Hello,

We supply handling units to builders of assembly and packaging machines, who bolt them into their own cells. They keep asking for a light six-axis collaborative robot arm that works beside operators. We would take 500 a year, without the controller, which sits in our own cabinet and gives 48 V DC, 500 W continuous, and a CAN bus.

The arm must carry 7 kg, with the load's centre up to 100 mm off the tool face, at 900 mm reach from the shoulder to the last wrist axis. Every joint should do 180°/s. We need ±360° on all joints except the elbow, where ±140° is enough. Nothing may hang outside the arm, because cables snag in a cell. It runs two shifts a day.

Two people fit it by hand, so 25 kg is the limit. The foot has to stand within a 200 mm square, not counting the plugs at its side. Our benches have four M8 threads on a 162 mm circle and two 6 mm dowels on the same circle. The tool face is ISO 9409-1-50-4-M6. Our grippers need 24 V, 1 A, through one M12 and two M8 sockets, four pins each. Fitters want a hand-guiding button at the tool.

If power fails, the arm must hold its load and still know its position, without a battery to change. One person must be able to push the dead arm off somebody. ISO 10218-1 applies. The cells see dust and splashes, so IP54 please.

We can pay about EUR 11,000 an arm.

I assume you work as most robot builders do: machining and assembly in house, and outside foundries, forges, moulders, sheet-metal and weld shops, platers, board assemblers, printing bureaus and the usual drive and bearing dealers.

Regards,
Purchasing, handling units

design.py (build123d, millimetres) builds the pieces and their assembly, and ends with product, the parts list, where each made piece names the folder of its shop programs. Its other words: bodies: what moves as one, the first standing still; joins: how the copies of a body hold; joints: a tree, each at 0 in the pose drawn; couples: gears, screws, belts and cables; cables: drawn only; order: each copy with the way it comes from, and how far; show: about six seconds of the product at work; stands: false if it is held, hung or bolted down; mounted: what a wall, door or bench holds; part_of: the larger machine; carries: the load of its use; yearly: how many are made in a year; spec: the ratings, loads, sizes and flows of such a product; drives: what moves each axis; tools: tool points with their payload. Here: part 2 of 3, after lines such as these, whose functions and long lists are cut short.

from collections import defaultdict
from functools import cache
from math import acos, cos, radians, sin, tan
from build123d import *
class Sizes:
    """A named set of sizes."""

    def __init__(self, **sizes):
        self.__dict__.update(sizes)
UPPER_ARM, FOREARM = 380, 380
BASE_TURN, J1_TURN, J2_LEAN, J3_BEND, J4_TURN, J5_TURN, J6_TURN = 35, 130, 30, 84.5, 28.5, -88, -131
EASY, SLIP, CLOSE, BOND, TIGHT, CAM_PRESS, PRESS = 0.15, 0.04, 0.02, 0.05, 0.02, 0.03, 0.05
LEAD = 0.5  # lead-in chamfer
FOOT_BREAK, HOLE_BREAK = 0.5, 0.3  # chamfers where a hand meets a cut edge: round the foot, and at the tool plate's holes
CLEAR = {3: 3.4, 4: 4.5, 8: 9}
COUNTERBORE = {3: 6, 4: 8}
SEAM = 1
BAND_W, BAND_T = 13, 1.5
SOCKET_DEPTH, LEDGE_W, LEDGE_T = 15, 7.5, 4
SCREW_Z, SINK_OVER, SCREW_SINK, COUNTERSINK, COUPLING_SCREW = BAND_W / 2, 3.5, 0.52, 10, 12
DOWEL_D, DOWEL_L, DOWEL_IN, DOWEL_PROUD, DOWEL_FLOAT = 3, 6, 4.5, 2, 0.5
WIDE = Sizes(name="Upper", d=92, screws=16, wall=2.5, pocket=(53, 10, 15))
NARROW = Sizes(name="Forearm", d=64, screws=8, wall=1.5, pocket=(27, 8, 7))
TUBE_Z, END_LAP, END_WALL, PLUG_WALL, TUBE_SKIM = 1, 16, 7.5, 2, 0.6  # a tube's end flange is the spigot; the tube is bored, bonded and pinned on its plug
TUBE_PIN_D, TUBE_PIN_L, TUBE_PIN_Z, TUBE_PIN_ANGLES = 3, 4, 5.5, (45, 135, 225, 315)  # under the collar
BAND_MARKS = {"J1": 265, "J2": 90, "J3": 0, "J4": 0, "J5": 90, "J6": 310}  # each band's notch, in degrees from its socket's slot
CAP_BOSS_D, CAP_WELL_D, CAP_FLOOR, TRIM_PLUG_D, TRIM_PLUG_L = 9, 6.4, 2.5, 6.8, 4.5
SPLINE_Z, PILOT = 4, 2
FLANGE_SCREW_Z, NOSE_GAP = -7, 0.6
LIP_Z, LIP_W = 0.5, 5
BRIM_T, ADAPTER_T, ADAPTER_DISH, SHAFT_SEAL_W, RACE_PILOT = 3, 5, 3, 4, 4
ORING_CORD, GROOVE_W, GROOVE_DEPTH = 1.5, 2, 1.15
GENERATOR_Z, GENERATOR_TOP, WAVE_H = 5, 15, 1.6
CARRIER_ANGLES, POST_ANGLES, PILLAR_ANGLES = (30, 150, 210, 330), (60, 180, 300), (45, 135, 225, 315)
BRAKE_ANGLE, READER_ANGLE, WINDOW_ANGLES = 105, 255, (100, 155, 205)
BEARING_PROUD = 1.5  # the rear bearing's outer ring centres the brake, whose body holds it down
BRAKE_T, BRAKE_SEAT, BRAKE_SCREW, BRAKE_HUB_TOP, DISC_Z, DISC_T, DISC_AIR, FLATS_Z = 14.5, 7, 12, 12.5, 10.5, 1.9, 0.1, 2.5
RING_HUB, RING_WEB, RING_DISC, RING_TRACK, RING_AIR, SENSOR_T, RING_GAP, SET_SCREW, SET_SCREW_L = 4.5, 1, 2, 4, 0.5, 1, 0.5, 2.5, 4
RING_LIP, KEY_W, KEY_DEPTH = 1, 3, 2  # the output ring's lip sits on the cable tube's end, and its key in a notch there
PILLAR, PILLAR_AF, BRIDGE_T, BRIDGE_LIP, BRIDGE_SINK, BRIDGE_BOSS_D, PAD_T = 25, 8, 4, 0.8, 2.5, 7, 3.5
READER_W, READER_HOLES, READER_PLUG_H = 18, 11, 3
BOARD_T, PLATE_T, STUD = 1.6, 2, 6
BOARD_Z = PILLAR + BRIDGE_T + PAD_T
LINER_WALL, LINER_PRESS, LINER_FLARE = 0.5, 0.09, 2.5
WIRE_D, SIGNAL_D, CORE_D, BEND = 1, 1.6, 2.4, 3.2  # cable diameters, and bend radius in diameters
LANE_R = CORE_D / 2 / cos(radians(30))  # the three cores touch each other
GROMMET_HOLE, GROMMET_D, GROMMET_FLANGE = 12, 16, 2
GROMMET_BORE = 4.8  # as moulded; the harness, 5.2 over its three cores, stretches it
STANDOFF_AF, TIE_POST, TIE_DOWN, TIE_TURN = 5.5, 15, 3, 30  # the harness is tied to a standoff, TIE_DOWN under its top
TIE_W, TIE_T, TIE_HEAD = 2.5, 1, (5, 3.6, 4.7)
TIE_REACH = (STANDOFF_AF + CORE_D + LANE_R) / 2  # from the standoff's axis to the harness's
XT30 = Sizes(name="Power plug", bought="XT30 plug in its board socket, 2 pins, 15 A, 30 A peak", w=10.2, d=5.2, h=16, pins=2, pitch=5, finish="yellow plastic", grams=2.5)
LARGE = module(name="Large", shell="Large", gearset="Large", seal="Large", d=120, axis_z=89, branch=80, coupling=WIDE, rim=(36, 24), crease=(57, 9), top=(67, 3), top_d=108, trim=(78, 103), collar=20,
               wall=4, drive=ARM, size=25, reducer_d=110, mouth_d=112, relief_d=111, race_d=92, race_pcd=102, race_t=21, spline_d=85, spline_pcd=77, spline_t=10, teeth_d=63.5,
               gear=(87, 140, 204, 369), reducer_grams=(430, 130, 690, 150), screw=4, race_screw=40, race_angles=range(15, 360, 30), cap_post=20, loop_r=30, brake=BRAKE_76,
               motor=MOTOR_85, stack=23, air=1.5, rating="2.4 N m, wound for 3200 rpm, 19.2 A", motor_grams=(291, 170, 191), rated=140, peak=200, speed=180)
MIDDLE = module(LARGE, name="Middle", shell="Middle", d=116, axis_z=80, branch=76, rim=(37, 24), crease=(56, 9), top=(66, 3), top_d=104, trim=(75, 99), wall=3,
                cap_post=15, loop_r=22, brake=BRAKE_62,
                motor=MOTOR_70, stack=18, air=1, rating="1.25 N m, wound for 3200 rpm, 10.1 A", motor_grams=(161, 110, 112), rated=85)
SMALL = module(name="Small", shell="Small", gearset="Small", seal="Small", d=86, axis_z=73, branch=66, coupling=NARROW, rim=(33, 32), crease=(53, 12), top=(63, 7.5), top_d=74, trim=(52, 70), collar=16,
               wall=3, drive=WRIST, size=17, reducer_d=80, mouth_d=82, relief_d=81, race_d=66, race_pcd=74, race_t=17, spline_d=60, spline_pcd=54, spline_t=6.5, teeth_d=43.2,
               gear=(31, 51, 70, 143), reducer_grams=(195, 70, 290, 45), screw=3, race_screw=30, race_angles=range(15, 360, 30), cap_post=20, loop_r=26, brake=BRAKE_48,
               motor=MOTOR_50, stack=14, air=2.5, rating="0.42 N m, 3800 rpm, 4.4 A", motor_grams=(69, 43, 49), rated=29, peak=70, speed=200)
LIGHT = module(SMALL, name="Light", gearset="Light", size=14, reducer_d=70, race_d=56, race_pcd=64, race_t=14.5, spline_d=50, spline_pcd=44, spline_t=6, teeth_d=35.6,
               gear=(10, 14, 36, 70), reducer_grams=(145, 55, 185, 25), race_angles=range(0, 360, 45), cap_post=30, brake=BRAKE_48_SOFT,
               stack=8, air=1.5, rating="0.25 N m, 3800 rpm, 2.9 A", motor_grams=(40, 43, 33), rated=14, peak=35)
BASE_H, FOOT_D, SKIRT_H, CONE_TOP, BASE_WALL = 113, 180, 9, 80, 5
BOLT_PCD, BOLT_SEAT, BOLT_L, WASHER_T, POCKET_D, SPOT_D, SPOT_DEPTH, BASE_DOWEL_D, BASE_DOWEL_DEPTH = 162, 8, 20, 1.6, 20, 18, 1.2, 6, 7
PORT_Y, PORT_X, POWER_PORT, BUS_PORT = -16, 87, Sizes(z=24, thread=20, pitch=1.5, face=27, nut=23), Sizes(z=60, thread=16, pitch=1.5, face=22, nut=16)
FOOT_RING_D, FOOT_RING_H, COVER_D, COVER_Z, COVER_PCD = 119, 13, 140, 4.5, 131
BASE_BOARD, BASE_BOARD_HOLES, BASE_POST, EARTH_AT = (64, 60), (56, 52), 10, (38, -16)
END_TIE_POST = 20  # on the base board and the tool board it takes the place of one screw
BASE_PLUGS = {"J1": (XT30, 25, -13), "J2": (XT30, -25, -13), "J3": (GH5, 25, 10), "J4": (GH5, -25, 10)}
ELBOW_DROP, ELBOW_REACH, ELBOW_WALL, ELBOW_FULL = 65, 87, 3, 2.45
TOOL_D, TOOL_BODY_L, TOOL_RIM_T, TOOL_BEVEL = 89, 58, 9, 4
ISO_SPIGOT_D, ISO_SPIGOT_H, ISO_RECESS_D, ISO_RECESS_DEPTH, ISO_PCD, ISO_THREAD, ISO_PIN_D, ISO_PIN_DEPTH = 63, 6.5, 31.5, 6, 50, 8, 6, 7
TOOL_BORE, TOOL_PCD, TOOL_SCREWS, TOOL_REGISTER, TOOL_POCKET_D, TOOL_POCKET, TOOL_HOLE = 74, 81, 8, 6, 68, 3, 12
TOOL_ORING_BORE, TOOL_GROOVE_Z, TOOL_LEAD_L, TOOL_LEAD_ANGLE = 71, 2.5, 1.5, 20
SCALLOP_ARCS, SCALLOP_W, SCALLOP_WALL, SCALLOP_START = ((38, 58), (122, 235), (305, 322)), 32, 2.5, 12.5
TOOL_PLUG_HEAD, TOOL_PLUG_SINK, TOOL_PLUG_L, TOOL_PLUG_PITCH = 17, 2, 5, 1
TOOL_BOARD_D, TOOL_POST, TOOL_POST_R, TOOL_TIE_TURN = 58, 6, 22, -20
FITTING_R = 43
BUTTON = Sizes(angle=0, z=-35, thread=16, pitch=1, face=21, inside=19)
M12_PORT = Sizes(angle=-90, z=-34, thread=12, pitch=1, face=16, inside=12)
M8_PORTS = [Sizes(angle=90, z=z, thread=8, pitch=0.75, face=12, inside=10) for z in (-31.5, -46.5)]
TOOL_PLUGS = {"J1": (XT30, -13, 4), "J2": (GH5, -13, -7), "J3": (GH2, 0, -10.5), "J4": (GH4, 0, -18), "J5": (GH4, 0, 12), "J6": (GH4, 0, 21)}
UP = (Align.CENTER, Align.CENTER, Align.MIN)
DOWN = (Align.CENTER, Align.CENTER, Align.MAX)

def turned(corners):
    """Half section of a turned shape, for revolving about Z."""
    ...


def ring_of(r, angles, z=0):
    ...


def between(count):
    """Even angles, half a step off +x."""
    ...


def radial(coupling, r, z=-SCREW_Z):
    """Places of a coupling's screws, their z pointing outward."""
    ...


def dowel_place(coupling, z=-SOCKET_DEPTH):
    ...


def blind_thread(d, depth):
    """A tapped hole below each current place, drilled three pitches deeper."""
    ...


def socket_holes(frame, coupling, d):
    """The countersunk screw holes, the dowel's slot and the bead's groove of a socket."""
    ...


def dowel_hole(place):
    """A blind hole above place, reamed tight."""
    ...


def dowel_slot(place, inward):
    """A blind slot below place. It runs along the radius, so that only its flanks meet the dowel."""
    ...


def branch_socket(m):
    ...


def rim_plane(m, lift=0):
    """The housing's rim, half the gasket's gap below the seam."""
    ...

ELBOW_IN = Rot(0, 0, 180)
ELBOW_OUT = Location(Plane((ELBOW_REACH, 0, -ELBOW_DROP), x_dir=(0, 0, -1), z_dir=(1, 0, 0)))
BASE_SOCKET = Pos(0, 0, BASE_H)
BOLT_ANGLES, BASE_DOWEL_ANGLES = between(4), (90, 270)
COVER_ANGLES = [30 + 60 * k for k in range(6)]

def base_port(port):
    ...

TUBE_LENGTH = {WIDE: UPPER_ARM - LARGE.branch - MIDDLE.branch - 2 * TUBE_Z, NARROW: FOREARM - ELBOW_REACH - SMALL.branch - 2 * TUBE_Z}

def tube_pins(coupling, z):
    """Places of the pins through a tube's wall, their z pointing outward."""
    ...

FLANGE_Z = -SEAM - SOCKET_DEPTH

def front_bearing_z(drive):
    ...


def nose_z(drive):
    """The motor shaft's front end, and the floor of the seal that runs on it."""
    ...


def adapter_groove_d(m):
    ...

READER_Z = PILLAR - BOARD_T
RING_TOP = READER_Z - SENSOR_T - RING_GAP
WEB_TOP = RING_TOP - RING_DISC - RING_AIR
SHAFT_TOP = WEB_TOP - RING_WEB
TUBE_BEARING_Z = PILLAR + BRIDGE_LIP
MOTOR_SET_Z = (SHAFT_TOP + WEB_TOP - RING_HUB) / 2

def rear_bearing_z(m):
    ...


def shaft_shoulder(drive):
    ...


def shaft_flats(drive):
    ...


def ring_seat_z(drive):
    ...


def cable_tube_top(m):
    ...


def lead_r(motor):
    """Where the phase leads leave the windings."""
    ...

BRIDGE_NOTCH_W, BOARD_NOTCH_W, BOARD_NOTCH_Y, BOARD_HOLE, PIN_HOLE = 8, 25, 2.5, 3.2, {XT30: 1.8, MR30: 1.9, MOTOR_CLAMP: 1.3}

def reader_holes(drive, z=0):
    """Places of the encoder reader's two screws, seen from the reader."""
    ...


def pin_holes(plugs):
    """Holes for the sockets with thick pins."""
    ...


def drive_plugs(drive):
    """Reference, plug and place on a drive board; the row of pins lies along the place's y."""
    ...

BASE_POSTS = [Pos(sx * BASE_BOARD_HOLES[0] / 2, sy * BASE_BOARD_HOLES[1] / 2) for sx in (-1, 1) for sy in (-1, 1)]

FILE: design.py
BASE_PLUG_PLACES = {ref: (plug, Pos(x, y)) for ref, (plug, x, y) in BASE_PLUGS.items()}


def make_base_cover():
    """Closes the foot and carries the terminal board"""
    with BuildPart() as cover:
        Cylinder(COVER_D / 2, PLATE_T, align=UP)
        with Locations(*ring_of(COVER_PCD / 2, COVER_ANGLES), *BASE_POSTS, Pos(*EARTH_AT)):
            Hole(CLEAR[3] / 2)
    return cover.part


def make_base_board():
    with BuildPart() as board:
        with BuildSketch():
            RectangleRounded(*BASE_BOARD, 4)
            with Locations(BASE_POSTS):
                Circle(BOARD_HOLE / 2, mode=Mode.SUBTRACT)
        extrude(amount=BOARD_T)
        pin_holes(BASE_PLUG_PLACES)
    return board.part


TOOL_FITTINGS = (BUTTON, M12_PORT, *M8_PORTS)
TOOL_RIM_Z = -TOOL_BODY_L - TOOL_RIM_T
TOOL_FACE_Z = TOOL_RIM_Z - ISO_SPIGOT_H
TOOL_FLOOR_Z = -TOOL_BODY_L - TOOL_POCKET
TOOL_SCREW_Z = -TOOL_BODY_L - 5
TOOL_PLUG_Z = TOOL_FACE_Z + ISO_RECESS_DEPTH + TOOL_PLUG_SINK
SCALLOP_R, SCALLOP_H = (TOOL_D - SCALLOP_W) / 2 - SCALLOP_WALL, TOOL_BODY_L - SCALLOP_START - SOCKET_DEPTH - LEDGE_T
TOOL_GROOVE_D = TOOL_BORE - 2 * GROOVE_DEPTH
TOOL_DOWEL = Pos(TOOL_PCD / 2, 0, -TOOL_BODY_L)  # clocks the tool face's pin hole to J6
TOOL_PLUG_PLACES = {ref: (plug, Pos(x, y) * Rot(0, 0, 0 if x else 90)) for ref, (plug, x, y) in TOOL_PLUGS.items()}


def fitting(port):
    return Rot(0, 0, port.angle) * Pos(FITTING_R, 0, port.z) * Rot(0, 90, 0)


def tool_body_corners():
    seat, opening, behind = SMALL.d - 2 * BAND_T, NARROW.d - 2 * LEDGE_W, -SOCKET_DEPTH - LEDGE_T
    mouth = TOOL_BORE + 2 * TOOL_LEAD_L * tan(radians(TOOL_LEAD_ANGLE))
    return [(TOOL_BORE, TOOL_LEAD_L - TOOL_BODY_L), (mouth, -TOOL_BODY_L), (TOOL_D, -TOOL_BODY_L, LEAD), (TOOL_D, -BAND_W - TOOL_BEVEL), (SMALL.d + 0.6, -BAND_W), (seat, -BAND_W), (seat, 0, 0.3),
            (NARROW.d, 0, LEAD), (NARROW.d, -SOCKET_DEPTH), (opening, -SOCKET_DEPTH), (opening, behind, LEAD), (TOOL_BORE, behind)]


def make_tool_body():
    with BuildPart() as body:
        revolve(turned(tool_body_corners()), Axis.Z)
        socket_holes(Location(), NARROW, SMALL.d)
        with BuildSketch(Plane.XY.offset(SCALLOP_START - TOOL_BODY_L)):
            for start, end in SCALLOP_ARCS:
                SlotArc(Edge.make_circle(SCALLOP_R, start_angle=start, end_angle=end), SCALLOP_W)
        extrude(amount=SCALLOP_H, dir=(0, 0, 1), mode=Mode.SUBTRACT)
        with Locations([place * Rot(180, 0, 0) for place in ring_of(TOOL_PCD / 2, between(TOOL_SCREWS), -TOOL_BODY_L)]):
            blind_thread(3, 9)
        dowel_hole(TOOL_DOWEL)
        for port in TOOL_FITTINGS:
            with Locations(fitting(port)):
                Cylinder(port.face / 2, 5, align=UP, mode=Mode.SUBTRACT)
                Cylinder(port.thread / 2, 10, align=DOWN, mode=Mode.SUBTRACT)
    return body.part


def tool_plate_corners():
    register, top, recess = TOOL_BORE - SLIP, TOOL_REGISTER - TOOL_BODY_L, TOOL_FACE_Z + ISO_RECESS_DEPTH
    return [(ISO_RECESS_D, TOOL_FACE_Z, LEAD), (ISO_SPIGOT_D - 0.02, TOOL_FACE_Z, LEAD), (ISO_SPIGOT_D - 0.02, TOOL_RIM_Z), (TOOL_D, TOOL_RIM_Z, 1), (TOOL_D, -TOOL_BODY_L, LEAD),
            (register, -TOOL_BODY_L), (register, top, LEAD), (TOOL_POCKET_D, top, LEAD), (TOOL_POCKET_D, TOOL_FLOOR_Z), (TOOL_HOLE, TOOL_FLOOR_Z), (TOOL_HOLE, TOOL_PLUG_Z),
            (TOOL_PLUG_HEAD + 1, TOOL_PLUG_Z), (TOOL_PLUG_HEAD + 1, recess, 0.3), (ISO_RECESS_D, recess)]


def tool_plate_mouths():
    """Diameter and places of the holes that open to the outside: tool threads, pin hole and counterbores."""
    return [(6, ring_of(ISO_PCD / 2, between(4), TOOL_FACE_Z)), (ISO_PIN_D, ring_of(ISO_PCD / 2, [0], TOOL_FACE_Z)), (COUNTERBORE[3], ring_of(TOOL_PCD / 2, between(TOOL_SCREWS), TOOL_RIM_Z))]


def make_tool_plate():
    """Tool face to ISO 9409-1-50-4-M6, with a tapped and plugged hole in the middle for the hollow wrist."""
    with BuildPart() as plate:
        revolve(turned(tool_plate_corners()), Axis.Z)
        add(sleeve(TOOL_GROOVE_D, TOOL_BORE, GROOVE_W, TOOL_GROOVE_Z - TOOL_BODY_L), mode=Mode.SUBTRACT)
        with Locations([place * Rot(180, 0, 0) for place in ring_of(ISO_PCD / 2, between(4), TOOL_FACE_Z)]):
            blind_thread(6, ISO_THREAD)
        with Locations((ISO_PCD / 2, 0, TOOL_FACE_Z)):
            Cylinder(ISO_PIN_D / 2, ISO_PIN_DEPTH, align=UP, mode=Mode.SUBTRACT)
        with Locations(ring_of(TOOL_PCD / 2, between(TOOL_SCREWS), TOOL_SCREW_Z)):
            Cylinder(CLEAR[3] / 2, -TOOL_BODY_L - TOOL_SCREW_Z, align=UP, mode=Mode.SUBTRACT)
            Cylinder(COUNTERBORE[3] / 2, TOOL_RIM_T, align=DOWN, mode=Mode.SUBTRACT)
        for d, mouths in tool_plate_mouths():
            with Locations(mouths):
                Cone(d / 2 + HOLE_BREAK, 0, d / 2 + HOLE_BREAK, align=UP, mode=Mode.SUBTRACT)
        with Locations(ring_of(TOOL_POST_R, POST_ANGLES, TOOL_FLOOR_Z)):
            blind_thread(3, 7.5)
        dowel_slot(TOOL_DOWEL, DOWEL_FLOAT)
    return plate.part


def make_tool_board():
    with BuildPart() as board:
        Cylinder(TOOL_BOARD_D / 2, BOARD_T, align=UP)
        Hole(TOOL_HOLE / 2)
        with Locations(ring_of(TOOL_POST_R, POST_ANGLES)):
            Hole(BOARD_HOLE / 2)
        pin_holes(TOOL_PLUG_PLACES)
    return board.part


# ---------------------------------------------------------------- bought parts

def lathe_part(corners):
    with BuildPart() as part:
        revolve(turned(corners), Axis.Z)
    return part.part


def sleeve(bore, d, length, z=0):
    return lathe_part([(bore, z), (d, z), (d, z + length), (bore, z + length)])


def hex_socket(across, top, depth):
    with BuildSketch(Plane.XY.offset(top)) as hexagon:
        RegularPolygon(across / 2, 6, major_radius=False)
    extrude(hexagon.sketch, -depth, mode=Mode.SUBTRACT)


def make_cap_screw(d, length):
    head, key = {3: (5.5, 2.5), 4: (7, 3), 8: (13, 6)}[d]
    with BuildPart() as screw:
        revolve(turned([(0, -length), (d, -length, 0.1 * d), (d, 0), (head, 0), (head, d, 0.1 * d), (0, d)]), Axis.Z)
        hex_socket(key, d, 0.55 * d)
    return screw.part


def make_countersunk_screw(length):
    with BuildPart() as screw:
        revolve(turned([(0, -length), (4, -length, 0.4), (4, -2.48), (8.96, 0), (0, 0)]), Axis.Z)
        hex_socket(2.5, 0, 1.8)
    return screw.part


def make_set_screw(length):
    with BuildPart() as screw:
        revolve(turned([(0, -length), (SET_SCREW, -length, 0.3), (SET_SCREW, 0), (0, 0)]), Axis.Z)
        hex_socket(1.3, 0, 1.3)
    return screw.part


def make_spring_pin():
    """Drawn as it sits in its hole."""
    with BuildPart() as pin:
        revolve(turned([(0.6 * TUBE_PIN_D, -TUBE_PIN_L), (TUBE_PIN_D, -TUBE_PIN_L, 0.3), (TUBE_PIN_D, 0, 0.3), (0.6 * TUBE_PIN_D, 0)]), Axis.Z)
        Box(TUBE_PIN_D, 0.2, TUBE_PIN_L, align=(Align.MIN, Align.CENTER, Align.MAX), mode=Mode.SUBTRACT)
    return pin.part


def make_nut():
    with BuildPart() as nut:
        with BuildSketch():
            RegularPolygon(5.5 / 2, 6, major_radius=False)
        extrude(amount=2.4)
        Hole(3 / 2)
    return nut.part


def make_dowel():
    return lathe_part([(0, 0), (DOWEL_D, 0, 0.3), (DOWEL_D, DOWEL_L, 0.3), (0, DOWEL_L)])


def standoff_depth(length):
    return min(STUD + 1, length - 1)


def make_standoff(length, across=STANDOFF_AF):
    with BuildPart() as standoff:
        with BuildSketch():
            RegularPolygon(across / 2, 6, major_radius=False, rotation=30)
        extrude(amount=length)
        revolve(turned([(0, -STUD), (3, -STUD, 0.3), (3, -0.75), (2.35, -0.75), (2.35, 0), (0, 0)]), Axis.Z)
        with Locations((0, 0, length)):
            Cylinder(3 / 2, standoff_depth(length), align=DOWN, mode=Mode.SUBTRACT)
    return standoff.part


def ball_track(bearing, d):
    middle, ridge = bearing.w / 2, (bearing.d - bearing.bore) / 8
    return [(d, middle - ridge), (d + 2 * ridge, middle), (d, middle + ridge)]


def make_bearing_inner(bearing):
    """With a ridge for the row of balls."""
    return lathe_part([(bearing.bore, 0, 0.3), (bearing.race, 0), *ball_track(bearing, bearing.race), (bearing.race, bearing.w), (bearing.bore, bearing.w, 0.3)])


def make_bearing_outer(bearing):
    """With the seals, which lie below its faces."""
    lip, rim = bearing.race + 0.1, bearing.d - (bearing.race - bearing.bore)
    return lathe_part([(bearing.d, bearing.w, 0.3), (bearing.d, 0, 0.3), (rim, 0), (rim, 0.2), (lip, 0.2), *ball_track(bearing, lip), (lip, bearing.w - 0.2), (rim, bearing.w - 0.2), (rim, bearing.w)])


def make_wave_spring(bore, d, thickness, height):
    """Three waves, at their working height."""
    wave = (height - thickness) / 2
    rims = [Edge.make_spline([(r * cos(radians(a)), r * sin(radians(a)), wave + wave * cos(radians(3 * a))) for a in range(0, 360, 10)], periodic=True) for r in (bore / 2, d / 2)]
    with BuildPart() as spring:
        extrude(Face.make_surface_from_curves(*rims), thickness, dir=(0, 0, 1))
    return spring.part


def make_bearing_spring(drive):
    return make_wave_spring(drive.nose_seal_d + 0.2, drive.bearing.d - 0.4, 0.3, WAVE_H)


def make_circlip(drive):
    """To DIN 471."""
    inner, gap, lug = drive.groove_d / 2, 4, 4
    with BuildPart() as ring:
        with BuildSketch():
            with Locations((0, 0.2 * drive.circlip_b)):
                Circle(inner + 0.8 * drive.circlip_b)
            Rectangle(gap + 2 * lug, inner + drive.circlip_lug, align=(Align.CENTER, Align.MAX))
            Circle(inner + drive.circlip_lug, mode=Mode.INTERSECT)
            Circle(inner, mode=Mode.SUBTRACT)
            Rectangle(gap, drive.bearing.bore, align=(Align.CENTER, Align.MAX), mode=Mode.SUBTRACT)
            with Locations((0, 2.7 - inner - drive.circlip_lug)), GridLocations(gap + lug, 0, 2, 1):
                Circle(0.85, mode=Mode.SUBTRACT)
        extrude(amount=drive.circlip_t)
    return ring.part


def make_grommet():
    """The only grip at a hollow shaft: it keeps the harness's twist from the plugs on this board."""
    top = BOARD_T + GROMMET_FLANGE
    return lathe_part([(GROMMET_BORE, -GROMMET_FLANGE, 0.8), (GROMMET_D, -GROMMET_FLANGE, 0.8), (GROMMET_D, 0), (GROMMET_HOLE, 0), (GROMMET_HOLE, BOARD_T), (GROMMET_D, BOARD_T),
                       (GROMMET_D, top, 0.8), (GROMMET_BORE, top, 0.8)])


def liner_bore(drive):
    return drive.tube_bore - 2 * LINER_WALL


def make_cable_tie():
    """Drawn closed round a standoff and the harness beside it, with its tail cut off."""
    post = STANDOFF_AF / cos(radians(30))
    span = TIE_REACH + LANE_R + (CORE_D - post) / 2
    with BuildPart() as tie:
        with BuildSketch():
            with Locations((span / 2, 0)):
                SlotCenterToCenter(span, post + 2 * TIE_T)
                SlotCenterToCenter(span, post, mode=Mode.SUBTRACT)
        extrude(amount=TIE_W / 2, both=True)
        with Locations((span / 2, post / 2)):
            Box(*TIE_HEAD, align=(Align.CENTER, Align.MIN, Align.CENTER))
    return tie.part


def make_sealing_plug():
    """Screws in against its sealing collar, flush with the recess's floor."""
    with BuildPart() as plug:
        revolve(turned([(0, -TOOL_PLUG_L), (TOOL_HOLE, -TOOL_PLUG_L, LEAD), (TOOL_HOLE, 0), (TOOL_PLUG_HEAD, 0), (TOOL_PLUG_HEAD, TOOL_PLUG_SINK, 0.3), (0, TOOL_PLUG_SINK)]), Axis.Z)
        hex_socket(6, TOOL_PLUG_SINK, 4)
    return plug.part


def make_lip_seal(shaft, d, width):
    return lathe_part([(shaft + 1, 0), (d, 0), (d, width, 0.4), (d - 2, width), (d - 2, 1.2), (shaft + 3, 1.2), (shaft + 3, width - 1), (shaft + 1, width - 1), (shaft - 0.1, width - 2)])


def make_oring(d):
    with BuildPart() as ring:
        Torus(d / 2, ORING_CORD / 2)
    return ring.part


def make_liner(m):
    """Flared at the output's end, where the harness leaves it freely."""
    inside, outside, top = liner_bore(m.drive) / 2, (m.drive.tube_bore + LINER_PRESS) / 2, cable_tube_top(m)
    centre = (inside + LINER_FLARE, FLANGE_Z)
    with BuildPart() as liner:
        with BuildSketch(Plane.XZ):
            with BuildLine():
                inner = CenterArc(centre, LINER_FLARE, 180, 90)
                outer = CenterArc(centre, LINER_FLARE + inside - outside, 180, 90)
                Line(inner @ 1, outer @ 1)
                Polyline(inner @ 0, (inside, top), (outside, top), outer @ 0)
            make_face()
        revolve(axis=Axis.Z)
    return liner.part


def race_corners(m, d):
    """The crossed rollers' track, at the given diameter."""
    middle = m.race_z + m.race_t / 2
    return [(d, middle - 2), (d + 3, middle), (d, middle + 2)]


def make_reducer_outer_ring(m):
    top = m.race_z + m.race_t
    with BuildPart() as ring:
        revolve(turned([(m.reducer_d - 0.02, top, 0.3), (m.reducer_d - 0.02, m.race_z, 0.3), (m.race_d, m.race_z), *race_corners(m, m.race_d), (m.race_d, top)]), Axis.Z)
        with Locations(ring_of(m.race_pcd / 2, m.race_angles)):
            Hole(CLEAR[m.screw] / 2)
    return ring.part


def make_flexspline(m):
    cup, rim, brim = m.teeth_d - 0.1, adapter_groove_d(m) - 5, m.adapter_z - BRIM_T
    with BuildPart() as hat:
        revolve(turned([(cup, GENERATOR_Z), (cup, m.adapter_z - 1.4), (rim, m.adapter_z - 1.4), (rim, brim), (m.reducer_d - 0.4, brim), (m.reducer_d - 0.4, m.adapter_z),
                        (rim, m.adapter_z), (rim, m.adapter_z - 0.8), (cup - 1.4, m.adapter_z - 0.8, 0.6), (cup - 1.4, GENERATOR_Z)]), Axis.Z)
        with Locations(ring_of(m.race_pcd / 2, m.race_angles)):
            Hole(CLEAR[m.screw] / 2)
    return hat.part


def make_circular_spline(m):
    """The toothed ring together with the crossed roller bearing's inner ring."""
    race, top, d = m.race_d - 0.08, m.race_z + m.race_t - 0.8, m.spline_d - 0.02
    with BuildPart() as ring:
        revolve(turned([(m.teeth_d, SPLINE_Z), (d, SPLINE_Z, 0.4), (d, m.race_z), (race, m.race_z), *race_corners(m, race), (race, top),
                        (m.teeth_d + 3, top), (m.teeth_d + 3, m.race_z + 1), (m.teeth_d, m.race_z + 1)]), Axis.Z)
        with Locations(ring_of(m.spline_pcd / 2, between(m.coupling.screws), SPLINE_Z)):
            Cylinder(m.screw / 2, 7, align=UP, mode=Mode.SUBTRACT)
    return ring.part


def make_wave_generator(m):
    """The oval cam in its flexible bearing; where the shaft has no step, its hub is the front bearing's shoulder."""
    d, hub, face = m.teeth_d - 1.7, m.drive.cam_seat, m.race_z
    foot = [(hub, GENERATOR_Z)] if hub > m.drive.bearing.bore else [(hub, SPLINE_Z), (shaft_shoulder(m.drive), SPLINE_Z), (shaft_shoulder(m.drive), GENERATOR_Z)]
    return lathe_part([*foot, (d, GENERATOR_Z, 0.5), (d, face, 0.5), (d - 3, face), (d - 3, face - 1), (d - 7, face - 1), (d - 7, face), (hub + 4, face), (hub + 4, GENERATOR_TOP), (hub, GENERATOR_TOP)])


def make_stator(m):
    with BuildPart() as stack:
        add(sleeve(m.motor.gap_d, m.motor.d, m.stack))
        with Locations((0, 0, m.stack / 2)), PolarLocations(m.motor.gap_d / 2, 18):
            Box(2.4, 1.2, m.stack, mode=Mode.SUBTRACT)
    return stack.part


def make_windings(m):
    motor = m.motor
    inner, outer, low, high = motor.gap_d + 2.6, motor.d - 2 * motor.rim, -motor.winding, m.stack + motor.winding
    with BuildPart() as windings:
        revolve(turned([(inner, 0), (inner, low, 1), (outer, low, 1), (outer, 0)]), Axis.Z)
        revolve(turned([(inner, m.stack), (inner, high, 1), (outer, high, 1), (outer, m.stack)]), Axis.Z)
        with Locations((0, 0, low), (0, 0, high)), PolarLocations(lead_r(motor), 18, 10):
            Box(10, 0.8, 1.5 * motor.winding, mode=Mode.SUBTRACT)
    return windings.part


def make_rotor(m):
    outer = m.motor.gap_d - 1.2
    with BuildPart() as rotor:
        add(sleeve(m.motor.rotor_bore, outer, m.stack + 4, -2))
        with Locations((0, 0, m.stack / 2)), PolarLocations(outer / 2, 20):
            Box(4, 0.5, m.stack + 4, mode=Mode.SUBTRACT)
    return rotor.part


def make_brake_body(m):
    """Magnet, springs, armature and cover plate, closed round the disc; drawn released."""
    bearing, brake = m.drive.bearing, m.brake
    bore, mouth, room, low, high = bearing.d - 3, m.drive.groove_d + 2 * m.drive.circlip_lug + 1, brake.disc_d + 0.6, DISC_Z - DISC_AIR, DISC_Z + DISC_T + DISC_AIR
    with BuildPart() as body:
        revolve(turned([(bearing.d + CLOSE, 0, 0.3), (brake.d, 0, 0.3), (brake.d, BRAKE_T, 0.3), (mouth, BRAKE_T), (mouth, high), (room, high), (room, low), (bore, low),
                        (bore, BEARING_PROUD), (bearing.d + CLOSE, BEARING_PROUD)]), Axis.Z)
        with Locations(ring_of(brake.pcd / 2, POST_ANGLES, BRAKE_T)):
            CounterBoreHole(CLEAR[3] / 2, COUNTERBORE[3] / 2, BRAKE_T - BRAKE_SEAT)
    return body.part


def make_brake_disc(m):
    """The lined disc, which slides on its hub; the hub is keyed to the shaft's flats."""
    drive, bore, hub = m.drive, m.drive.bearing.bore, m.drive.bearing.race
    with BuildPart() as disc:
        revolve(turned([(bore, BEARING_PROUD, 0.3), (hub, BEARING_PROUD), (hub, DISC_Z), (m.brake.disc_d, DISC_Z), (m.brake.disc_d, DISC_Z + DISC_T), (hub, DISC_Z + DISC_T),
                        (hub, BRAKE_HUB_TOP), (bore, BRAKE_HUB_TOP)]), Axis.Z)
        with BuildSketch(Plane.XY.offset(FLATS_Z + LEAD)):
            Circle(bore / 2 + 0.5)
            Rectangle(drive.flats, hub, mode=Mode.SUBTRACT)
        extrude(amount=BRAKE_HUB_TOP - FLATS_Z - LEAD)
    return disc.part


def set_screw_place(r, z):
    """A straight key reaches it through the open branch."""
    return Pos(r, 0, z) * Rot(0, 90, 0)


def output_ring_d(drive):
    return drive.ring_d - 2 * (RING_TRACK + RING_AIR)


def motor_hub_d(drive):
    return shaft_flats(drive) + 2 * SET_SCREW_L


def make_motor_ring(drive):
    """A cup whose floor sits on the shaft's end, with a set screw on the steel flat; its magnetic track lies round the output's ring, in the same plane."""
    bore, d, track, hub, low = drive.bearing.bore, drive.ring_d, drive.ring_d - 2 * RING_TRACK, motor_hub_d(drive), WEB_TOP - RING_HUB
    with BuildPart() as ring:
        revolve(turned([(bore, low, 0.3), (hub, low), (hub, SHAFT_TOP), (d, SHAFT_TOP), (d, RING_TOP), (track, RING_TOP), (track, WEB_TOP),
                        (drive.shaft_bore, WEB_TOP), (drive.shaft_bore, SHAFT_TOP), (bore, SHAFT_TOP)]), Axis.Z)
        with Locations(set_screw_place(0, MOTOR_SET_Z)):
            Cylinder(SET_SCREW / 2, d, align=UP, mode=Mode.SUBTRACT)
    return ring.part


def make_output_ring(drive):
    """Its hub runs in the bridge's bearing. The lip gives its height and the key its angle; a retaining compound that lets go when heated fills the play of seat and key,
    so nothing presses on the tube's thin wall."""
    bore, lip, d, hub, journal = drive.tube_seat, drive.tube_bore + 0.2, output_ring_d(drive), drive.tube_bearing.race, drive.tube_bearing.bore - CLOSE / 2
    low, shoulder, seat = RING_TOP - RING_DISC, TUBE_BEARING_Z - RING_AIR, ring_seat_z(drive)
    with BuildPart() as ring:
        revolve(turned([(bore, low, 0.3), (d, low), (d, RING_TOP), (hub, RING_TOP), (hub, shoulder), (journal, shoulder), (journal, seat + RING_LIP, 0.3),
                        (lip, seat + RING_LIP), (lip, seat), (bore, seat)]), Axis.Z)
        with BuildSketch(Plane.XY.offset(seat)):
            Rectangle(bore / 2 + LEAD, KEY_W - BOND, align=(Align.MIN, Align.CENTER))
            Circle(lip / 2, mode=Mode.SUBTRACT)
        extrude(amount=0.3 - KEY_DEPTH)
    return ring.part


def make_encoder_reader(drive):
    """A circuit board with a sensor for each ring, and the plugs, underneath."""
    inner, outer = output_ring_d(drive) / 2 - RING_TRACK, drive.post_r + 2.5
    with BuildPart() as reader:
        with Locations((inner, 0)):
            Box(outer - inner, READER_W, BOARD_T, align=(Align.MIN, Align.CENTER, Align.MIN))
        with Locations(reader_holes(drive)):
            Hole(BOARD_HOLE / 2)
        with Locations([((d - RING_TRACK) / 2, 0) for d in (output_ring_d(drive), drive.ring_d)]):
            Box(3, 5, SENSOR_T, align=DOWN)
        with Locations((outer - 2, 0)):
            Box(4, READER_W - 3, READER_PLUG_H, align=DOWN)
    return reader.part


def make_thermal_pad(drive):
    """Between the bridge and the six transistors and three shunts; drawn squeezed."""
    start, end, width = drive.pad
    with BuildPart() as pad:
        with BuildSketch():
            with Locations((start, 0)):
                Rectangle(end - start, width, align=(Align.MIN, Align.CENTER))
            Circle(drive.tube_bearing.d / 2 + 1, mode=Mode.SUBTRACT)
        extrude(amount=PAD_T)
    return pad.part


def make_plug(plug):
    with BuildPart() as part:
        Box(plug.d, plug.w, plug.h / 2, align=UP)
        Box(plug.d - 0.8, plug.w - 0.8, plug.h, align=UP)
        with Locations((plug.d / 2 - 0.6, 0, 0)):  # key and latch
            Box(1.2, plug.w / 3, plug.h - 0.6, align=UP)
    return part.part


RECEPTACLE_IN, RECEPTACLE_OUT, POWER_PLUG_END, BUS_PLUG_END = 14, 16, 84, 52


def make_receptacle(port):
    return lathe_part([(0, -RECEPTACLE_IN), (port.thread - 4, -RECEPTACLE_IN), (port.thread - 4, -8), (port.thread, -8, LEAD), (port.thread, 0), (port.face - 2, 0), (port.face - 2, 4, 0.3),
                       (port.nut, 4), (port.nut, RECEPTACLE_OUT), (0, RECEPTACLE_OUT)])


def make_power_connector():
    """Metal M23 plug: knurled coupling nut, shell and cable gland."""
    bore = POWER_PORT.nut
    with BuildPart() as plug:
        revolve(turned([(bore, 5), (26, 5, LEAD), (26, 44, 1), (23, 44), (23, 66), (21, 66), (21, 68), (23, 68), (23, 76), (17, POWER_PLUG_END - 2), (12, POWER_PLUG_END), (0, POWER_PLUG_END),
                        (0, RECEPTACLE_OUT), (bore, RECEPTACLE_OUT)]), Axis.Z)
        with Locations((0, 0, 30)), PolarLocations(13.5, 16):
            Cylinder(1.1, 22, mode=Mode.SUBTRACT)
    return plug.part


def make_bus_connector():
    """Black plug with a moulded boot."""
    bore = BUS_PORT.nut
    return lathe_part([(bore, 5), (22, 5, 1), (22, 22, 1), (19, 22), (17, 37), (13, 41), (14, 43), (14, 47), (10, BUS_PLUG_END), (0, BUS_PLUG_END), (0, RECEPTACLE_OUT), (bore, RECEPTACLE_OUT)])


def make_ring_terminal():
    with BuildPart() as terminal:
        add(sleeve(3.2, 7, 0.8))
        with Locations((3, 0, 0)):
            Box(6, 3.6, 0.8, align=(Align.MIN, Align.CENTER, Align.MIN))
        with Locations((8, 0, 0)):
            Box(4, 3.6, 3.6, align=UP)
    return terminal.part


def hexagon_collar(across, height):
    with BuildSketch() as hexagon:
        RegularPolygon(across / 2, 6, major_radius=False, rotation=30)
    extrude(hexagon.sketch, height)


def make_button_body():
    with BuildPart() as body:
        revolve(turned([(0, -BUTTON.inside), (13, -BUTTON.inside), (13, -7), (BUTTON.thread, -7, LEAD), (BUTTON.thread, 0), (14, 0), (14, 5.5, 0.6), (0, 5.5)]), Axis.Z)
        hexagon_collar(18, 2.5)
        revolve(turned([(0, -2), (11.2, -2), (11.2, -1), (10.2, -1), (10.2, 5.5), (0, 5.5)]), Axis.Z, mode=Mode.SUBTRACT)
    return body.part


def make_button():
    return lathe_part([(0, -2), (11, -2), (11, -1), (10, -1), (10, 7.5, 1), (0, 7.5)])


def make_m12_socket():
    return lathe_part([(0, -M12_PORT.inside), (9, -M12_PORT.inside), (9, -7), (12, -7, LEAD), (12, 0), (14.5, 0), (14.5, 2.5, LEAD), (12, 2.5), (12, 10, LEAD), (9.5, 10), (9.5, 3), (0, 3)])


def make_m8_socket():
    with BuildPart() as socket:
        revolve(turned([(0, -M8_PORTS[0].inside), (6, -M8_PORTS[0].inside), (6, -7), (8, -7, LEAD), (8, 0), (9.5, 0), (9.5, 5.5, LEAD), (0, 5.5)]), Axis.Z)
        hexagon_collar(10, 3)
        revolve(turned([(0, 5), (5, 5), (5, 2), (7, 2), (7, 5.5), (0, 5.5)]), Axis.Z, mode=Mode.SUBTRACT)
    return socket.part


# ---------------------------------------------------------------- where each copy stands, and the order of assembly

PLACES, BODIES, JOINS, CABLES = defaultdict(list), defaultdict(list), [], []
X, Z = (1, 0, 0), (0, 0, 1)
BELOW = (0, 0, -1)


def point(frame, at=(0, 0, 0)):
    return [round(v, 4) for v in (frame * Pos(at)).position]


def way(frame, along=Z):
    return [round(v, 6) for v in (frame * Pos(along)).position - frame.position]


def put(piece, body, *frames):
    """Places copies of a piece on a body, and gives their names."""
    first = len(PLACES[piece]) + 1
    PLACES[piece] += frames
    names = [f"{piece}-{first + k}" for k in range(len(frames))]
    BODIES[body] += names
    return names


def copies(piece, shape):
    return [place * shape for place in PLACES[piece]]


def join(how, these, to):
    JOINS.extend([one, to[0], how] for one in these)
    return these


def step(names, frame=None, along=Z, travel=150, **words):
    return {"put": names, **({"from": way(frame, along), "travel": travel} if frame else {}), **words}


def group(name, steps, frame=None, along=Z, travel=150):
    """Steps that are built aside, and the step that brings them in."""
    return [{"group": name, "steps": steps}, step(["@" + name], frame, along, travel)]


def screws(d, length, body, frame, places, along=Z, travel=60):
    turn = Rot(180, 0, 0) if along == BELOW else Rot(0, 0, 0)
    return step(put(f"Screw M{d}x{length}", body, *(frame * place * turn for place in places)), frame, along, travel)


def standoffs(length, body, frame, places):
    return step(put(f"Standoff M3x{length}", body, *(frame * place for place in places)), frame, Z, 80)


def board_with_plugs(name, piece, body, frame, plugs):
    board = put(piece, body, frame)
    soldered = [join("solder", put(plug.name, body, frame * Pos(0, 0, BOARD_T) * place), board)[0] for plug, place in plugs.values()]
    return group(name, [step(board), step(soldered, frame, Z, 20)], frame, Z, 80)


def bearing(size, frame, inner_body, outer_body):
    return put(f"Bearing {size.name} inner ring", inner_body, frame), put(f"Bearing {size.name} outer ring", outer_body, frame)


def set_screw(body, frame, seat_d, z):
    place = frame * set_screw_place(seat_d / 2 + SET_SCREW_L, z)
    return step(put(f"Set screw M{SET_SCREW}x{SET_SCREW_L}", body, place), place, Z, 20)

def dowel(body, place, owner):
    """Presses a dowel into the end of a spigot."""
    return step(join("press", put("Dowel", body, place * Pos(0, 0, -DOWEL_PROUD)), owner), place, BELOW, 20)


def tie_post(length, body, place):
    """A standoff, and a cable tie that holds the harness on its +x side: where the harness is held, and the two steps."""
    post, tie = standoffs(length, body, place, [Pos()]), place * Pos(0, 0, length - TIE_DOWN)
    return tie * Pos(TIE_REACH, 0), post, step(join("tie", put("Cable tie", body, tie), post["put"]), in_place="tied")


def build_joint(name, m, frame, link, out_frame, out):
    """One module: its housing at frame, on link; its output at out_frame, on the link named out."""
    drive, size, gear, rotor = m.drive, m.name, m.gearset, name + " rotor"
    at = lambda z, turn=0: frame * Pos(0, 0, z) * Rot(0, 0, turn)
    housing = put(f"{size} housing", link, frame)
    stator = join("glue", put(f"{size} stator", link, at(m.stack_z)), housing)
    windings = put(f"{size} windings", link, at(m.stack_z))
    carrier = put(f"{m.shell} rear carrier", link, at(m.carrier_z))

    shaft = put(f"{size} motor shaft", rotor, frame)
    magnets = join("glue", put(f"{size} rotor", rotor, at(m.stack_z)), shaft)
    rear_inner, rear_outer = bearing(drive.bearing, at(rear_bearing_z(m)), rotor, link)
    front_inner, front_outer = bearing(drive.bearing, at(front_bearing_z(drive)), rotor, out)
    generator = put(f"{gear} wave generator", rotor, frame)
    join("press", rear_inner + front_inner + generator, shaft)
    join("press", rear_outer, carrier)

    adapter = put(f"{gear} adapter plate", link, at(m.adapter_z))
    shaft_seal = join("press", put(f"{drive.name} shaft seal", link, at(m.adapter_z + SHAFT_SEAL_W - ADAPTER_DISH) * Rot(180, 0, 0)), adapter)
    flexspline = put(f"{gear} flexspline", link, frame)
    spline = put(f"{gear} circular spline", out, out_frame)
    reducer = put(f"{gear} bearing outer ring", link, frame) + flexspline + spline + generator

    flange = put(f"Size {m.size} output flange", out, out_frame)
    tube = join("press", put(f"{size} cable tube", out, out_frame), flange)
    liner = join("press", put(f"{size} liner", out, out_frame), tube)
    sunk = GROOVE_DEPTH - ORING_CORD / 2

    deck, reader = at(m.deck), at(m.deck + READER_Z, READER_ANGLE)
    posts = lambda z, angles: ring_of(drive.post_r, angles, z)
    bridge = put(f"{drive.name} bridge", link, at(m.deck + PILLAR))
    tube_inner, tube_outer = bearing(drive.tube_bearing, at(m.deck + TUBE_BEARING_Z), out, link)
    join("press", tube_outer, bridge)
    tied_at, post, tie = tie_post(TIE_POST, link, frame * Pos(*drive.tie_at, m.deck + PILLAR + BRIDGE_T) * Rot(0, 0, TIE_TURN))

    steps = [
        step(housing),
        step(stator + windings, frame, BELOW, 100),
        *group(f"{name} carrier", [step(carrier), step(rear_inner + rear_outer, frame, Z, 20)], frame),
        screws(3, drive.carrier_screw, link, deck, ring_of(m.motor.boss_r, CARRIER_ANGLES), travel=100),
        *group(f"{name} shaft", [step(shaft), step(magnets, frame, Z, 60)], frame, BELOW, 130),
        step(put(f"{size} brake body", link, deck) + put(f"{size} brake disc", rotor, deck), frame, Z, 90),
        screws(3, BRAKE_SCREW, link, deck, ring_of(m.brake.pcd / 2, POST_ANGLES, BRAKE_SEAT), travel=90),
        step(join("snap", put(f"{drive.name} circlip", rotor, at(m.deck + BRAKE_HUB_TOP)), shaft), frame, Z, 90),
        *group(f"{name} adapter", [step(adapter), step(shaft_seal, frame, BELOW, 20),
                                   step(put(f"{gear} adapter O-ring", link, at(m.adapter_z + sunk)), frame, BELOW, 20)], frame, BELOW, 70),
        step(reducer, frame, BELOW, 70),
        screws(m.screw, m.race_screw, link, frame, ring_of(m.race_pcd / 2, m.race_angles, m.race_z), BELOW),
        step(front_inner + front_outer, frame, BELOW, 30),
        *group(f"{name} output", [step(flange), step(tube, frame, Z, 30), step(liner, frame, BELOW), dowel(out, out_frame * dowel_place(m.coupling, FLANGE_Z), flange),
                                  step(join("press", put(f"{drive.name} nose seal", out, at(nose_z(drive))), flange), frame),
                                  step(put(f"{drive.name} bearing spring", out, at(front_bearing_z(drive) - WAVE_H)), frame),
                                  step(put(f"Size {m.size} flange O-ring", out, at(SPLINE_Z - sunk)), frame)], frame, BELOW),
        screws(m.screw, 16, out, out_frame, ring_of(m.spline_pcd / 2, between(m.coupling.screws), FLANGE_SCREW_Z), BELOW, 40),
        step(join("press", put(f"{m.seal} lip seal", link, at(LIP_Z)), housing), frame, BELOW, 30),
        step(put(f"{drive.name} motor encoder ring", rotor, deck), frame, Z, 90),
        set_screw(rotor, deck, shaft_flats(drive), MOTOR_SET_Z),
        step(join("glue", put(f"{drive.name} output encoder ring", out, out_frame * Pos(0, 0, m.deck)), tube), frame, Z, 80),
        step(put("Pillar", link, *(deck * Rot(0, 0, angle) * Pos(drive.post_r, 0) for angle in PILLAR_ANGLES)), frame, Z, 80),
        *group(f"{name} bridge", [step(bridge), step(tube_inner + tube_outer, frame, Z, 20), step(put(f"{drive.name} encoder reader", link, reader), frame, BELOW, 20),
                                  screws(3, 6, link, reader, reader_holes(drive), BELOW, 20)], frame, Z, 80),
        screws(3, 8, link, deck, posts(PILLAR + BRIDGE_T - BRIDGE_SINK, PILLAR_ANGLES)),
        step(join("glue", put(f"{drive.name} thermal pad", link, at(m.deck + PILLAR + BRIDGE_T)), bridge), frame, Z, 80),
        *board_with_plugs(f"{name} board", f"{drive.name} drive board", link, at(m.deck + BOARD_Z), drive_plugs(drive)),
        standoffs(m.cap_post, link, frame, posts(m.board_top, POST_ANGLES)),
        post,
    ]
    cap = put(f"{m.shell} cap", link, frame)
    closing = [
        tie,
        step(put("Grommet", link, at(m.deck + BOARD_Z)), in_place="opened"),
        step(put(f"{m.shell} cap gasket", link, frame * rim_plane(m).location), frame, Z, 70),
        step(cap, frame, Z, 70),
        screws(3, 8, link, frame, posts(m.boss_z + CAP_FLOOR, POST_ANGLES), travel=40),
        step(join("press", put(f"{m.shell} blue ring", link, frame), cap), frame, Z, 20),
    ]
    return Sizes(name=name, m=m, frame=frame, link=link, out=out, out_frame=out_frame, socket=frame * branch_socket(m), steps=steps, closing=closing, housing=housing, tied_at=tied_at,
                 motor=stator + magnets, generator=generator, flexspline=flexspline, spline=spline)


def socket_seal(socket, coupling, body):
    return step(put(f"Socket O-ring {coupling.d}", body, socket * Pos(0, 0, 0.4 * ORING_CORD - SOCKET_DEPTH)), socket, Z, 30)


def coupling_screws(socket, coupling, body):
    places = [socket * place for place in radial(coupling, coupling.d / 2 + SINK_OVER - SCREW_SINK)]
    return [step(put(f"Countersunk screw M4x{COUPLING_SCREW}", body, place), place, Z, 25) for place in places]


def banded(socket, m, body, owner, mark):
    """Screws a spigot into its socket; mark is the angle of the band's notch.
    The band is an endless ring that is stretched on beforehand and then slid over the heads; "opened" stands for that"""
    return [*coupling_screws(socket, m.coupling, body), step(join("snap", put(f"{m.shell} band", body, socket * Rot(0, 0, mark)), owner), in_place="opened")]


def tube_link(body, near, far):
    """A tube between two sockets, each given as (socket, module size, copy): the steps before, and after, the far module goes on."""
    coupling = near[1].coupling
    tube = put(f"{coupling.name} tube", body, near[0] * Pos(0, 0, TUBE_Z))
    ends = []
    for socket, _, _ in (near, far):
        end = join("glue", put(f"{coupling.name} tube end", body, socket), tube)
        ends += [step(end, socket, BELOW, 30), dowel(body, socket * dowel_place(coupling), end)]
        for place in tube_pins(coupling, TUBE_PIN_Z):
            ends.append(step(join("press", put("Spring pin", body, socket * place * Pos(0, 0, -0.1)), end), socket * place, Z, 15))
    collars = [join("snap", put(f"{m.shell} collar", body, socket), owner) for socket, m, owner in (near, far)]
    before = [socket_seal(near[0], coupling, body), *group(f"{coupling.name} tube", [step(tube), *ends], near[0], Z, 40),
              *coupling_screws(near[0], coupling, body), step(collars[0], near[0], Z, TUBE_LENGTH[coupling] + 30)]
    return before, [*coupling_screws(far[0], coupling, body), step(collars[1], far[0], Z, 30)]


def holder(frame, turn):
    """The wrist housing whose branch takes the output of the module at frame."""
    return frame * Rot(0, 0, turn) * Pos(0, 0, -SEAM) * branch_socket(SMALL).inverse()


BENCH = Pos(0, 0, BOLT_L - BOLT_SEAT - WASHER_T)  # the bolts reach into the steel bench
BASE = BENCH * Rot(0, 0, BASE_TURN)
FRAME_1 = BENCH * Pos(0, 0, BASE_H + SEAM) * Rot(0, 0, J1_TURN)
FRAME_2 = FRAME_1 * branch_socket(LARGE) * Pos(0, 0, SEAM) * Rot(0, 0, -J2_LEAN)
FRAME_3 = FRAME_2 * Pos(UPPER_ARM, 0, LARGE.axis_z - MIDDLE.axis_z) * Rot(0, 0, 180)
ELBOW = FRAME_3 * Pos(0, 0, -SEAM) * Rot(0, 0, 180 - J3_BEND)
FRAME_4 = ELBOW * Pos(FOREARM, 0, SMALL.axis_z - ELBOW_DROP) * Rot(0, 180, 0)
FRAME_5 = holder(FRAME_4, -J4_TURN)
FRAME_6 = holder(FRAME_5, J5_TURN)
TOOL = FRAME_6 * Pos(0, 0, -SEAM) * Rot(0, 0, J6_TURN)
SEATED = Pos(0, 0, SEAM)

base = put("Base", "base", BASE)
J1 = build_joint("J1", LARGE, FRAME_1, "shoulder", BASE * BASE_SOCKET * SEATED, "base")
J2 = build_joint("J2", LARGE, FRAME_2, "upper arm", J1.socket * SEATED, "shoulder")
J3 = build_joint("J3", MIDDLE, FRAME_3, "upper arm", ELBOW * ELBOW_IN * SEATED, "forearm")
J4 = build_joint("J4", SMALL, FRAME_4, "forearm", FRAME_5 * branch_socket(SMALL) * SEATED, "wrist 1")
J5 = build_joint("J5", SMALL, FRAME_5, "wrist 1", FRAME_6 * branch_socket(SMALL) * SEATED, "wrist 2")
J6 = build_joint("J6", LIGHT, FRAME_6, "wrist 2", TOOL * SEATED, "tool flange")
JOINTS = (J1, J2, J3, J4, J5, J6)
for joint in (J1, J3, J4, J5, J6):
    joint.steps.append(socket_seal(joint.socket, joint.m.coupling, joint.link))

COVER = BASE * Pos(0, 0, COVER_Z)
BASE_BOARD_AT = COVER * Pos(0, 0, PLATE_T + BASE_POST)
EARTH = COVER * Pos(*EARTH_AT, PLATE_T) * Rot(0, 0, -90)
POWER_IN, BUS_IN = BASE * base_port(POWER_PORT), BASE * base_port(BUS_PORT)
power_socket, bus_socket = put("Power receptacle", "base", POWER_IN), put("Bus receptacle", "base", BUS_IN)
BASE_BOARD_TOP = COVER_Z + PLATE_T + BASE_POST + BOARD_T
base_tie_spot = BASE_POSTS[1]
BASE_TIED_AT, base_post, base_tie = tie_post(END_TIE_POST, "base", BASE * Pos(0, 0, BASE_BOARD_TOP) * base_tie_spot * Rot(0, 0, 180))
cover_steps = [
    step(put("Base cover", "base", COVER)),
    standoffs(BASE_POST, "base", COVER * Pos(0, 0, PLATE_T), BASE_POSTS),
    step(put("Nut M3", "base", *(COVER * place * Rot(180, 0, 0) for place in BASE_POSTS)), BASE, BELOW, 20),
    *board_with_plugs("base board", "Base board", "base", BASE_BOARD_AT, BASE_PLUG_PLACES),
    screws(3, 6, "base", BASE_BOARD_AT * Pos(0, 0, BOARD_T), [spot for spot in BASE_POSTS if spot is not base_tie_spot]),
    base_post,
    step(put("Earth terminal", "base", EARTH), BASE, Z, 30),
    screws(3, 6, "base", EARTH, [Pos(0, 0, 0.8)]),
    step(put("Nut M3", "base", COVER * Pos(*EARTH_AT) * Rot(180, 0, 0)), BASE, BELOW, 20),
    base_tie,
]
# J1 goes on the open base. With the cover held 100 mm off, its lead and those of the receptacles reach their sockets; they are plugged and tied there, and coil up as the cover goes in
foot_steps = [
    step(base), step(power_socket + bus_socket, BASE, X, 30), socket_seal(BASE * BASE_SOCKET, WIDE, "base"),
    *group("J1", J1.steps, FRAME_1, Z, 40), *banded(BASE * BASE_SOCKET, LARGE, "base", base, BAND_MARKS["J1"]),
    step(put("Base cover O-ring", "base", BASE * Pos(0, 0, COVER_Z + PLATE_T + GROOVE_DEPTH - ORING_CORD / 2)), BASE, BELOW, 30),
    *group("base cover", cover_steps, BASE, BELOW, 100),
    screws(3, 8, "base", COVER, ring_of(COVER_PCD / 2, COVER_ANGLES), BELOW),
]
bolts, bolt_steps = [], []
for angle in BOLT_ANGLES:  # each comes in through its scallop, under J1's branch
    seat = BASE * Rot(0, 0, angle) * Pos(BOLT_PCD / 2, 0, BOLT_SEAT)
    bolts += put(f"Screw M8x{BOLT_L}", "base", seat * Pos(0, 0, WASHER_T))
    bolt_steps += [step(names, path=[way(seat, (0, 0, BOLT_L + 5)), way(seat, (80, 0, 0))]) for names in (put("Washer M8", "base", seat), bolts[-1:])]

elbow = put("Elbow", "forearm", ELBOW)
upper_before, upper_after = tube_link("upper arm", (J2.socket, LARGE, J2.housing), (J3.socket, MIDDLE, J3.housing))
fore_before, fore_after = tube_link("forearm", (ELBOW * ELBOW_OUT, SMALL, elbow), (J4.socket, SMALL, J4.housing))

tool_body = put("Tool body", "tool flange", TOOL)
TOOL_BOARD_AT = TOOL * Pos(0, 0, TOOL_FLOOR_Z + TOOL_POST)
TOOL_BOARD_TOP = TOOL_FLOOR_Z + TOOL_POST + BOARD_T
tool_posts = ring_of(TOOL_POST_R, POST_ANGLES)
TOOL_TIED_AT, tool_post, tool_tie = tie_post(END_TIE_POST, "tool flange", TOOL * Pos(0, 0, TOOL_BOARD_TOP) * tool_posts[-1] * Rot(0, 0, TOOL_TIE_TURN))
tool_plate = put("Tool plate", "tool flange", TOOL)
fitted = lambda port, *pieces: step([put(piece, "tool flange", TOOL * fitting(port))[0] for piece in pieces], TOOL * fitting(port), Z, 30)
# The body goes on J6 without its plate. With the plate held 45 mm off, all leads reach their sockets; they are plugged and tied there, and coil up as the plate goes in
tool_steps = [
    step(tool_body), fitted(BUTTON, "Button body", "Button"), fitted(M12_PORT, "M12 socket"), *(fitted(port, "M8 socket") for port in M8_PORTS),
    dowel("tool flange", TOOL * TOOL_DOWEL, tool_body), socket_seal(TOOL, NARROW, "tool flange"),
]
plate_steps = [
    step(tool_plate),
    step(put("Sealing plug", "tool flange", TOOL * Pos(0, 0, TOOL_PLUG_Z) * Rot(180, 0, 0)), TOOL, BELOW, 20),
    step(put("Tool plate O-ring", "tool flange", TOOL * Pos(0, 0, TOOL_GROOVE_Z + GROOVE_W / 2 - TOOL_BODY_L)), in_place="opened"),
    standoffs(TOOL_POST, "tool flange", TOOL * Pos(0, 0, TOOL_FLOOR_Z), tool_posts),
    *board_with_plugs("tool board", "Tool board", "tool flange", TOOL_BOARD_AT, TOOL_PLUG_PLACES),
    screws(3, 5, "tool flange", TOOL_BOARD_AT * Pos(0, 0, BOARD_T), tool_posts[:-1]),
    tool_post, tool_tie,
]

ORDER = [
    *group("foot", foot_steps), *bolt_steps,
    *group("J2", J2.steps, FRAME_2, Z, 40), *banded(J1.socket, LARGE, "shoulder", J1.housing, BAND_MARKS["J2"]),
    *upper_before, *group("J3", J3.steps, J2.socket, Z, 40), *upper_after,
    *group("elbow", [step(elbow), socket_seal(ELBOW * ELBOW_IN, WIDE, "forearm")], ELBOW, BELOW, 40), *banded(ELBOW * ELBOW_IN, MIDDLE, "forearm", elbow, BAND_MARKS["J3"]),
    *fore_before, *group("J4", J4.steps, ELBOW, X, 40), *fore_after,
    *group("J5", J5.steps, FRAME_4, BELOW, 40), *banded(J5.socket, SMALL, "wrist 1", J5.housing, BAND_MARKS["J4"]),
    *group("J6", J6.steps, FRAME_5, BELOW, 40), *banded(J6.socket, SMALL, "wrist 2", J6.housing, BAND_MARKS["J5"]),
    *group("tool body", tool_steps, TOOL, BELOW, 40), *banded(TOOL, SMALL, "tool flange", tool_body, BAND_MARKS["J6"]),
    *group("tool plate", plate_steps, TOOL, BELOW, 45),
    screws(3, 12, "tool flange", TOOL, ring_of(TOOL_PCD / 2, between(TOOL_SCREWS), TOOL_SCREW_Z), BELOW, 30),
    *(closing for joint in JOINTS for closing in joint.closing),
    step(put("Power connector", "base", POWER_IN) + put("Bus connector", "base", BUS_IN), BASE, X, 30),
]


# ---------------------------------------------------------------- cables

COLOURS = ("red rubber", "black rubber", "blue rubber")  # +48 V, 0 V, bus
LANES = ring_of(LANE_R, (-120, 0, 120))

# The ways of the spare lengths in base and tool flange, from corner to corner
COIL_R, COIL_Y, COIL_TOP = 32, BASE_BOARD_HOLES[1] / 2, 84
BASE_COIL = [(-53, COIL_Y, 23), (-53, COIL_Y, 62), (COIL_R, COIL_Y, 64), (COIL_R, -COIL_R, 69), (-COIL_R, -COIL_R, 74), (-COIL_R, COIL_R, 79), (COIL_R, COIL_R, 83),
             (COIL_R, 0, COIL_TOP), (0, 0, COIL_TOP)]
POWER_Z, EARTH_Z, EARTH_BARREL = POWER_PORT.z + 3, POWER_PORT.z - 4, Vector(EARTH_AT[0], EARTH_AT[1] - 10, COVER_Z + PLATE_T + 1.8)
POWER_LOOP = [(52, BASE_PLUGS["J1"][2], 48), (52, 34, 48), (52, 34, POWER_Z), (52, PORT_Y, POWER_Z)]
BUS_LOOP = [(-5, BASE_PLUGS["J3"][2], 52), (-5, -46, 52), (30, -46, 52), (58, PORT_Y, BUS_PORT.z)]
EARTH_LOOP = [(EARTH_BARREL.X, -42, EARTH_BARREL.Z), (-30, -42, EARTH_BARREL.Z), (-30, -42, 26), (45, -42, 26), (62, PORT_Y, EARTH_Z)]
TOOL_COIL_Z = -24.5
TOOL_COIL = [(31, -10.5, -48.5), (31, -10.5, TOOL_COIL_Z), *(place.position for place in ring_of(COIL_R, range(300, 0, -45), TOOL_COIL_Z)), (0, 0, TOOL_COIL_Z)]
FITTING_LOOPS = {"J3": [(8, 2, -38), (10, 25, -35), (21, 22, -35), (16, 0, BUTTON.z)],
                 "J4": [(-20, -18, -44), (-30, -6, -45), (-30, -6, -33), (-20, -24, -34), (0, -25, M12_PORT.z)],
                 "J5": [(-20, 17, -44), (-30, 6, -45), (-30, 6, -33), (-20, 24, -32), (0, 26, M8_PORTS[0].z)],
                 "J6": [(15, 7, -43), (28, 12, -46), (18, 27, -46), (0, 27, M8_PORTS[1].z)]}


def course(corners, radius=None):
    """Points and directions from corner to corner; each corner is rounded to radius, or else as widely as its legs allow."""
    corners = [Vector(c) for c in corners]
    legs = [b - a for a, b in zip(corners, corners[1:])]
    halves = [0, *(radians(a.get_angle(b)) / 2 for a, b in zip(legs, legs[1:])), 0]
    room = [leg.length / (tan(a) + tan(b)) for leg, a, b in zip(legs, halves, halves[1:])]
    marks = [(corners[0], legs[0].normalized())]
    for k, (corner, half) in enumerate(zip(corners[1:-1], halves[1:])):
        before, after, r = legs[k].normalized(), legs[k + 1].normalized(), radius or min(room[k:k + 2])
        back, inward = r * tan(half), (after - before).normalized()
        marks += [(corner - before * back, before), (corner + inward * r * (1 / cos(half) - 1), (before + after).normalized()), (corner + after * back, after)]
    marks.append((corners[-1], legs[-1].normalized()))
    return [mark for k, mark in enumerate(marks) if not k or (mark[0] - marks[k - 1][0]).length > 0.3]


def run(body, frame, d, *corners):
    """One cable, in its tightest bends."""
    return [[body, point(frame, at), way(frame, along)] for at, along in course(corners, BEND * d)]


def bundle(body, corners, lanes, first, last=None):
    """Cores side by side, in wide bends. The lanes' x lies along first at the start; they twist evenly, to lie along last at the end."""
    marks, across, gone = course(corners), [Vector(first)], [0]
    for (start, before), (end, after) in zip(marks, marks[1:]):
        across.append(across[-1] - (before + after) * across[-1].dot(after) / (1 + before.dot(after)))
        gone.append(gone[-1] + (end - start).length)
    twist = across[-1].get_signed_angle(Vector(last), marks[-1][1]) if last else 0
    sections = [Plane(at, x_dir=x, z_dir=along).location * Rot(0, 0, twist * far / gone[-1]) for (at, along), x, far in zip(marks, across, gone)]
    return [[[body, point(section * lane), way(section)] for section in sections] for lane in lanes]


def placed(frame, *corners):
    return [point(frame, corner) for corner in corners]


def backward(through):
    return [[body, at, [-v for v in along]] for body, at, along in reversed(through)]


def cable(d, finish, *runs):
    CABLES.append({"d": d, "finish": finish, "through": [mark for part in runs for mark in part]})


def pin_at(plugs, ref, top, side=0):
    """Where a wire leaves a plug; side counts pins from the plug's middle."""
    plug, place = plugs[ref]
    return (place * Pos(0, side * plug.pitch, top + plug.h)).position


def level(at, z):
    return Vector(at.X, at.Y, z)


def sidestep(start, to, d):
    """Corners of the shortest S-bend from start, going up, to the upright line through to."""
    swing = acos(max(0, 1 - (level(to, 0) - level(start, 0)).length / (2 * BEND * d)))
    knee = BEND * d * tan(swing / 2)
    return start, level(start, start.Z + knee), level(to, start.Z + knee * (1 + 2 * cos(swing)))


def to_plug(end, lane, mark):
    """From where a core of the harness is held, up, across and down into its plug; behind a tie each core passes over the one before."""
    start = level(Vector(point(end.frame.inverse(), mark[1])), end.held_z)
    pin = pin_at(end.plugs, end.bus, end.board_top) if lane == 2 else pin_at(end.plugs, end.power, end.board_top, 0.5 - lane)
    top = (max(start.Z, end.board_top + XT30.h) + lane * CORE_D / 2 if end.tied else pin.Z) + BEND * CORE_D + LEAD
    return run(end.body, end.frame, CORE_D, start, level(start, top), level(pin, top), pin)
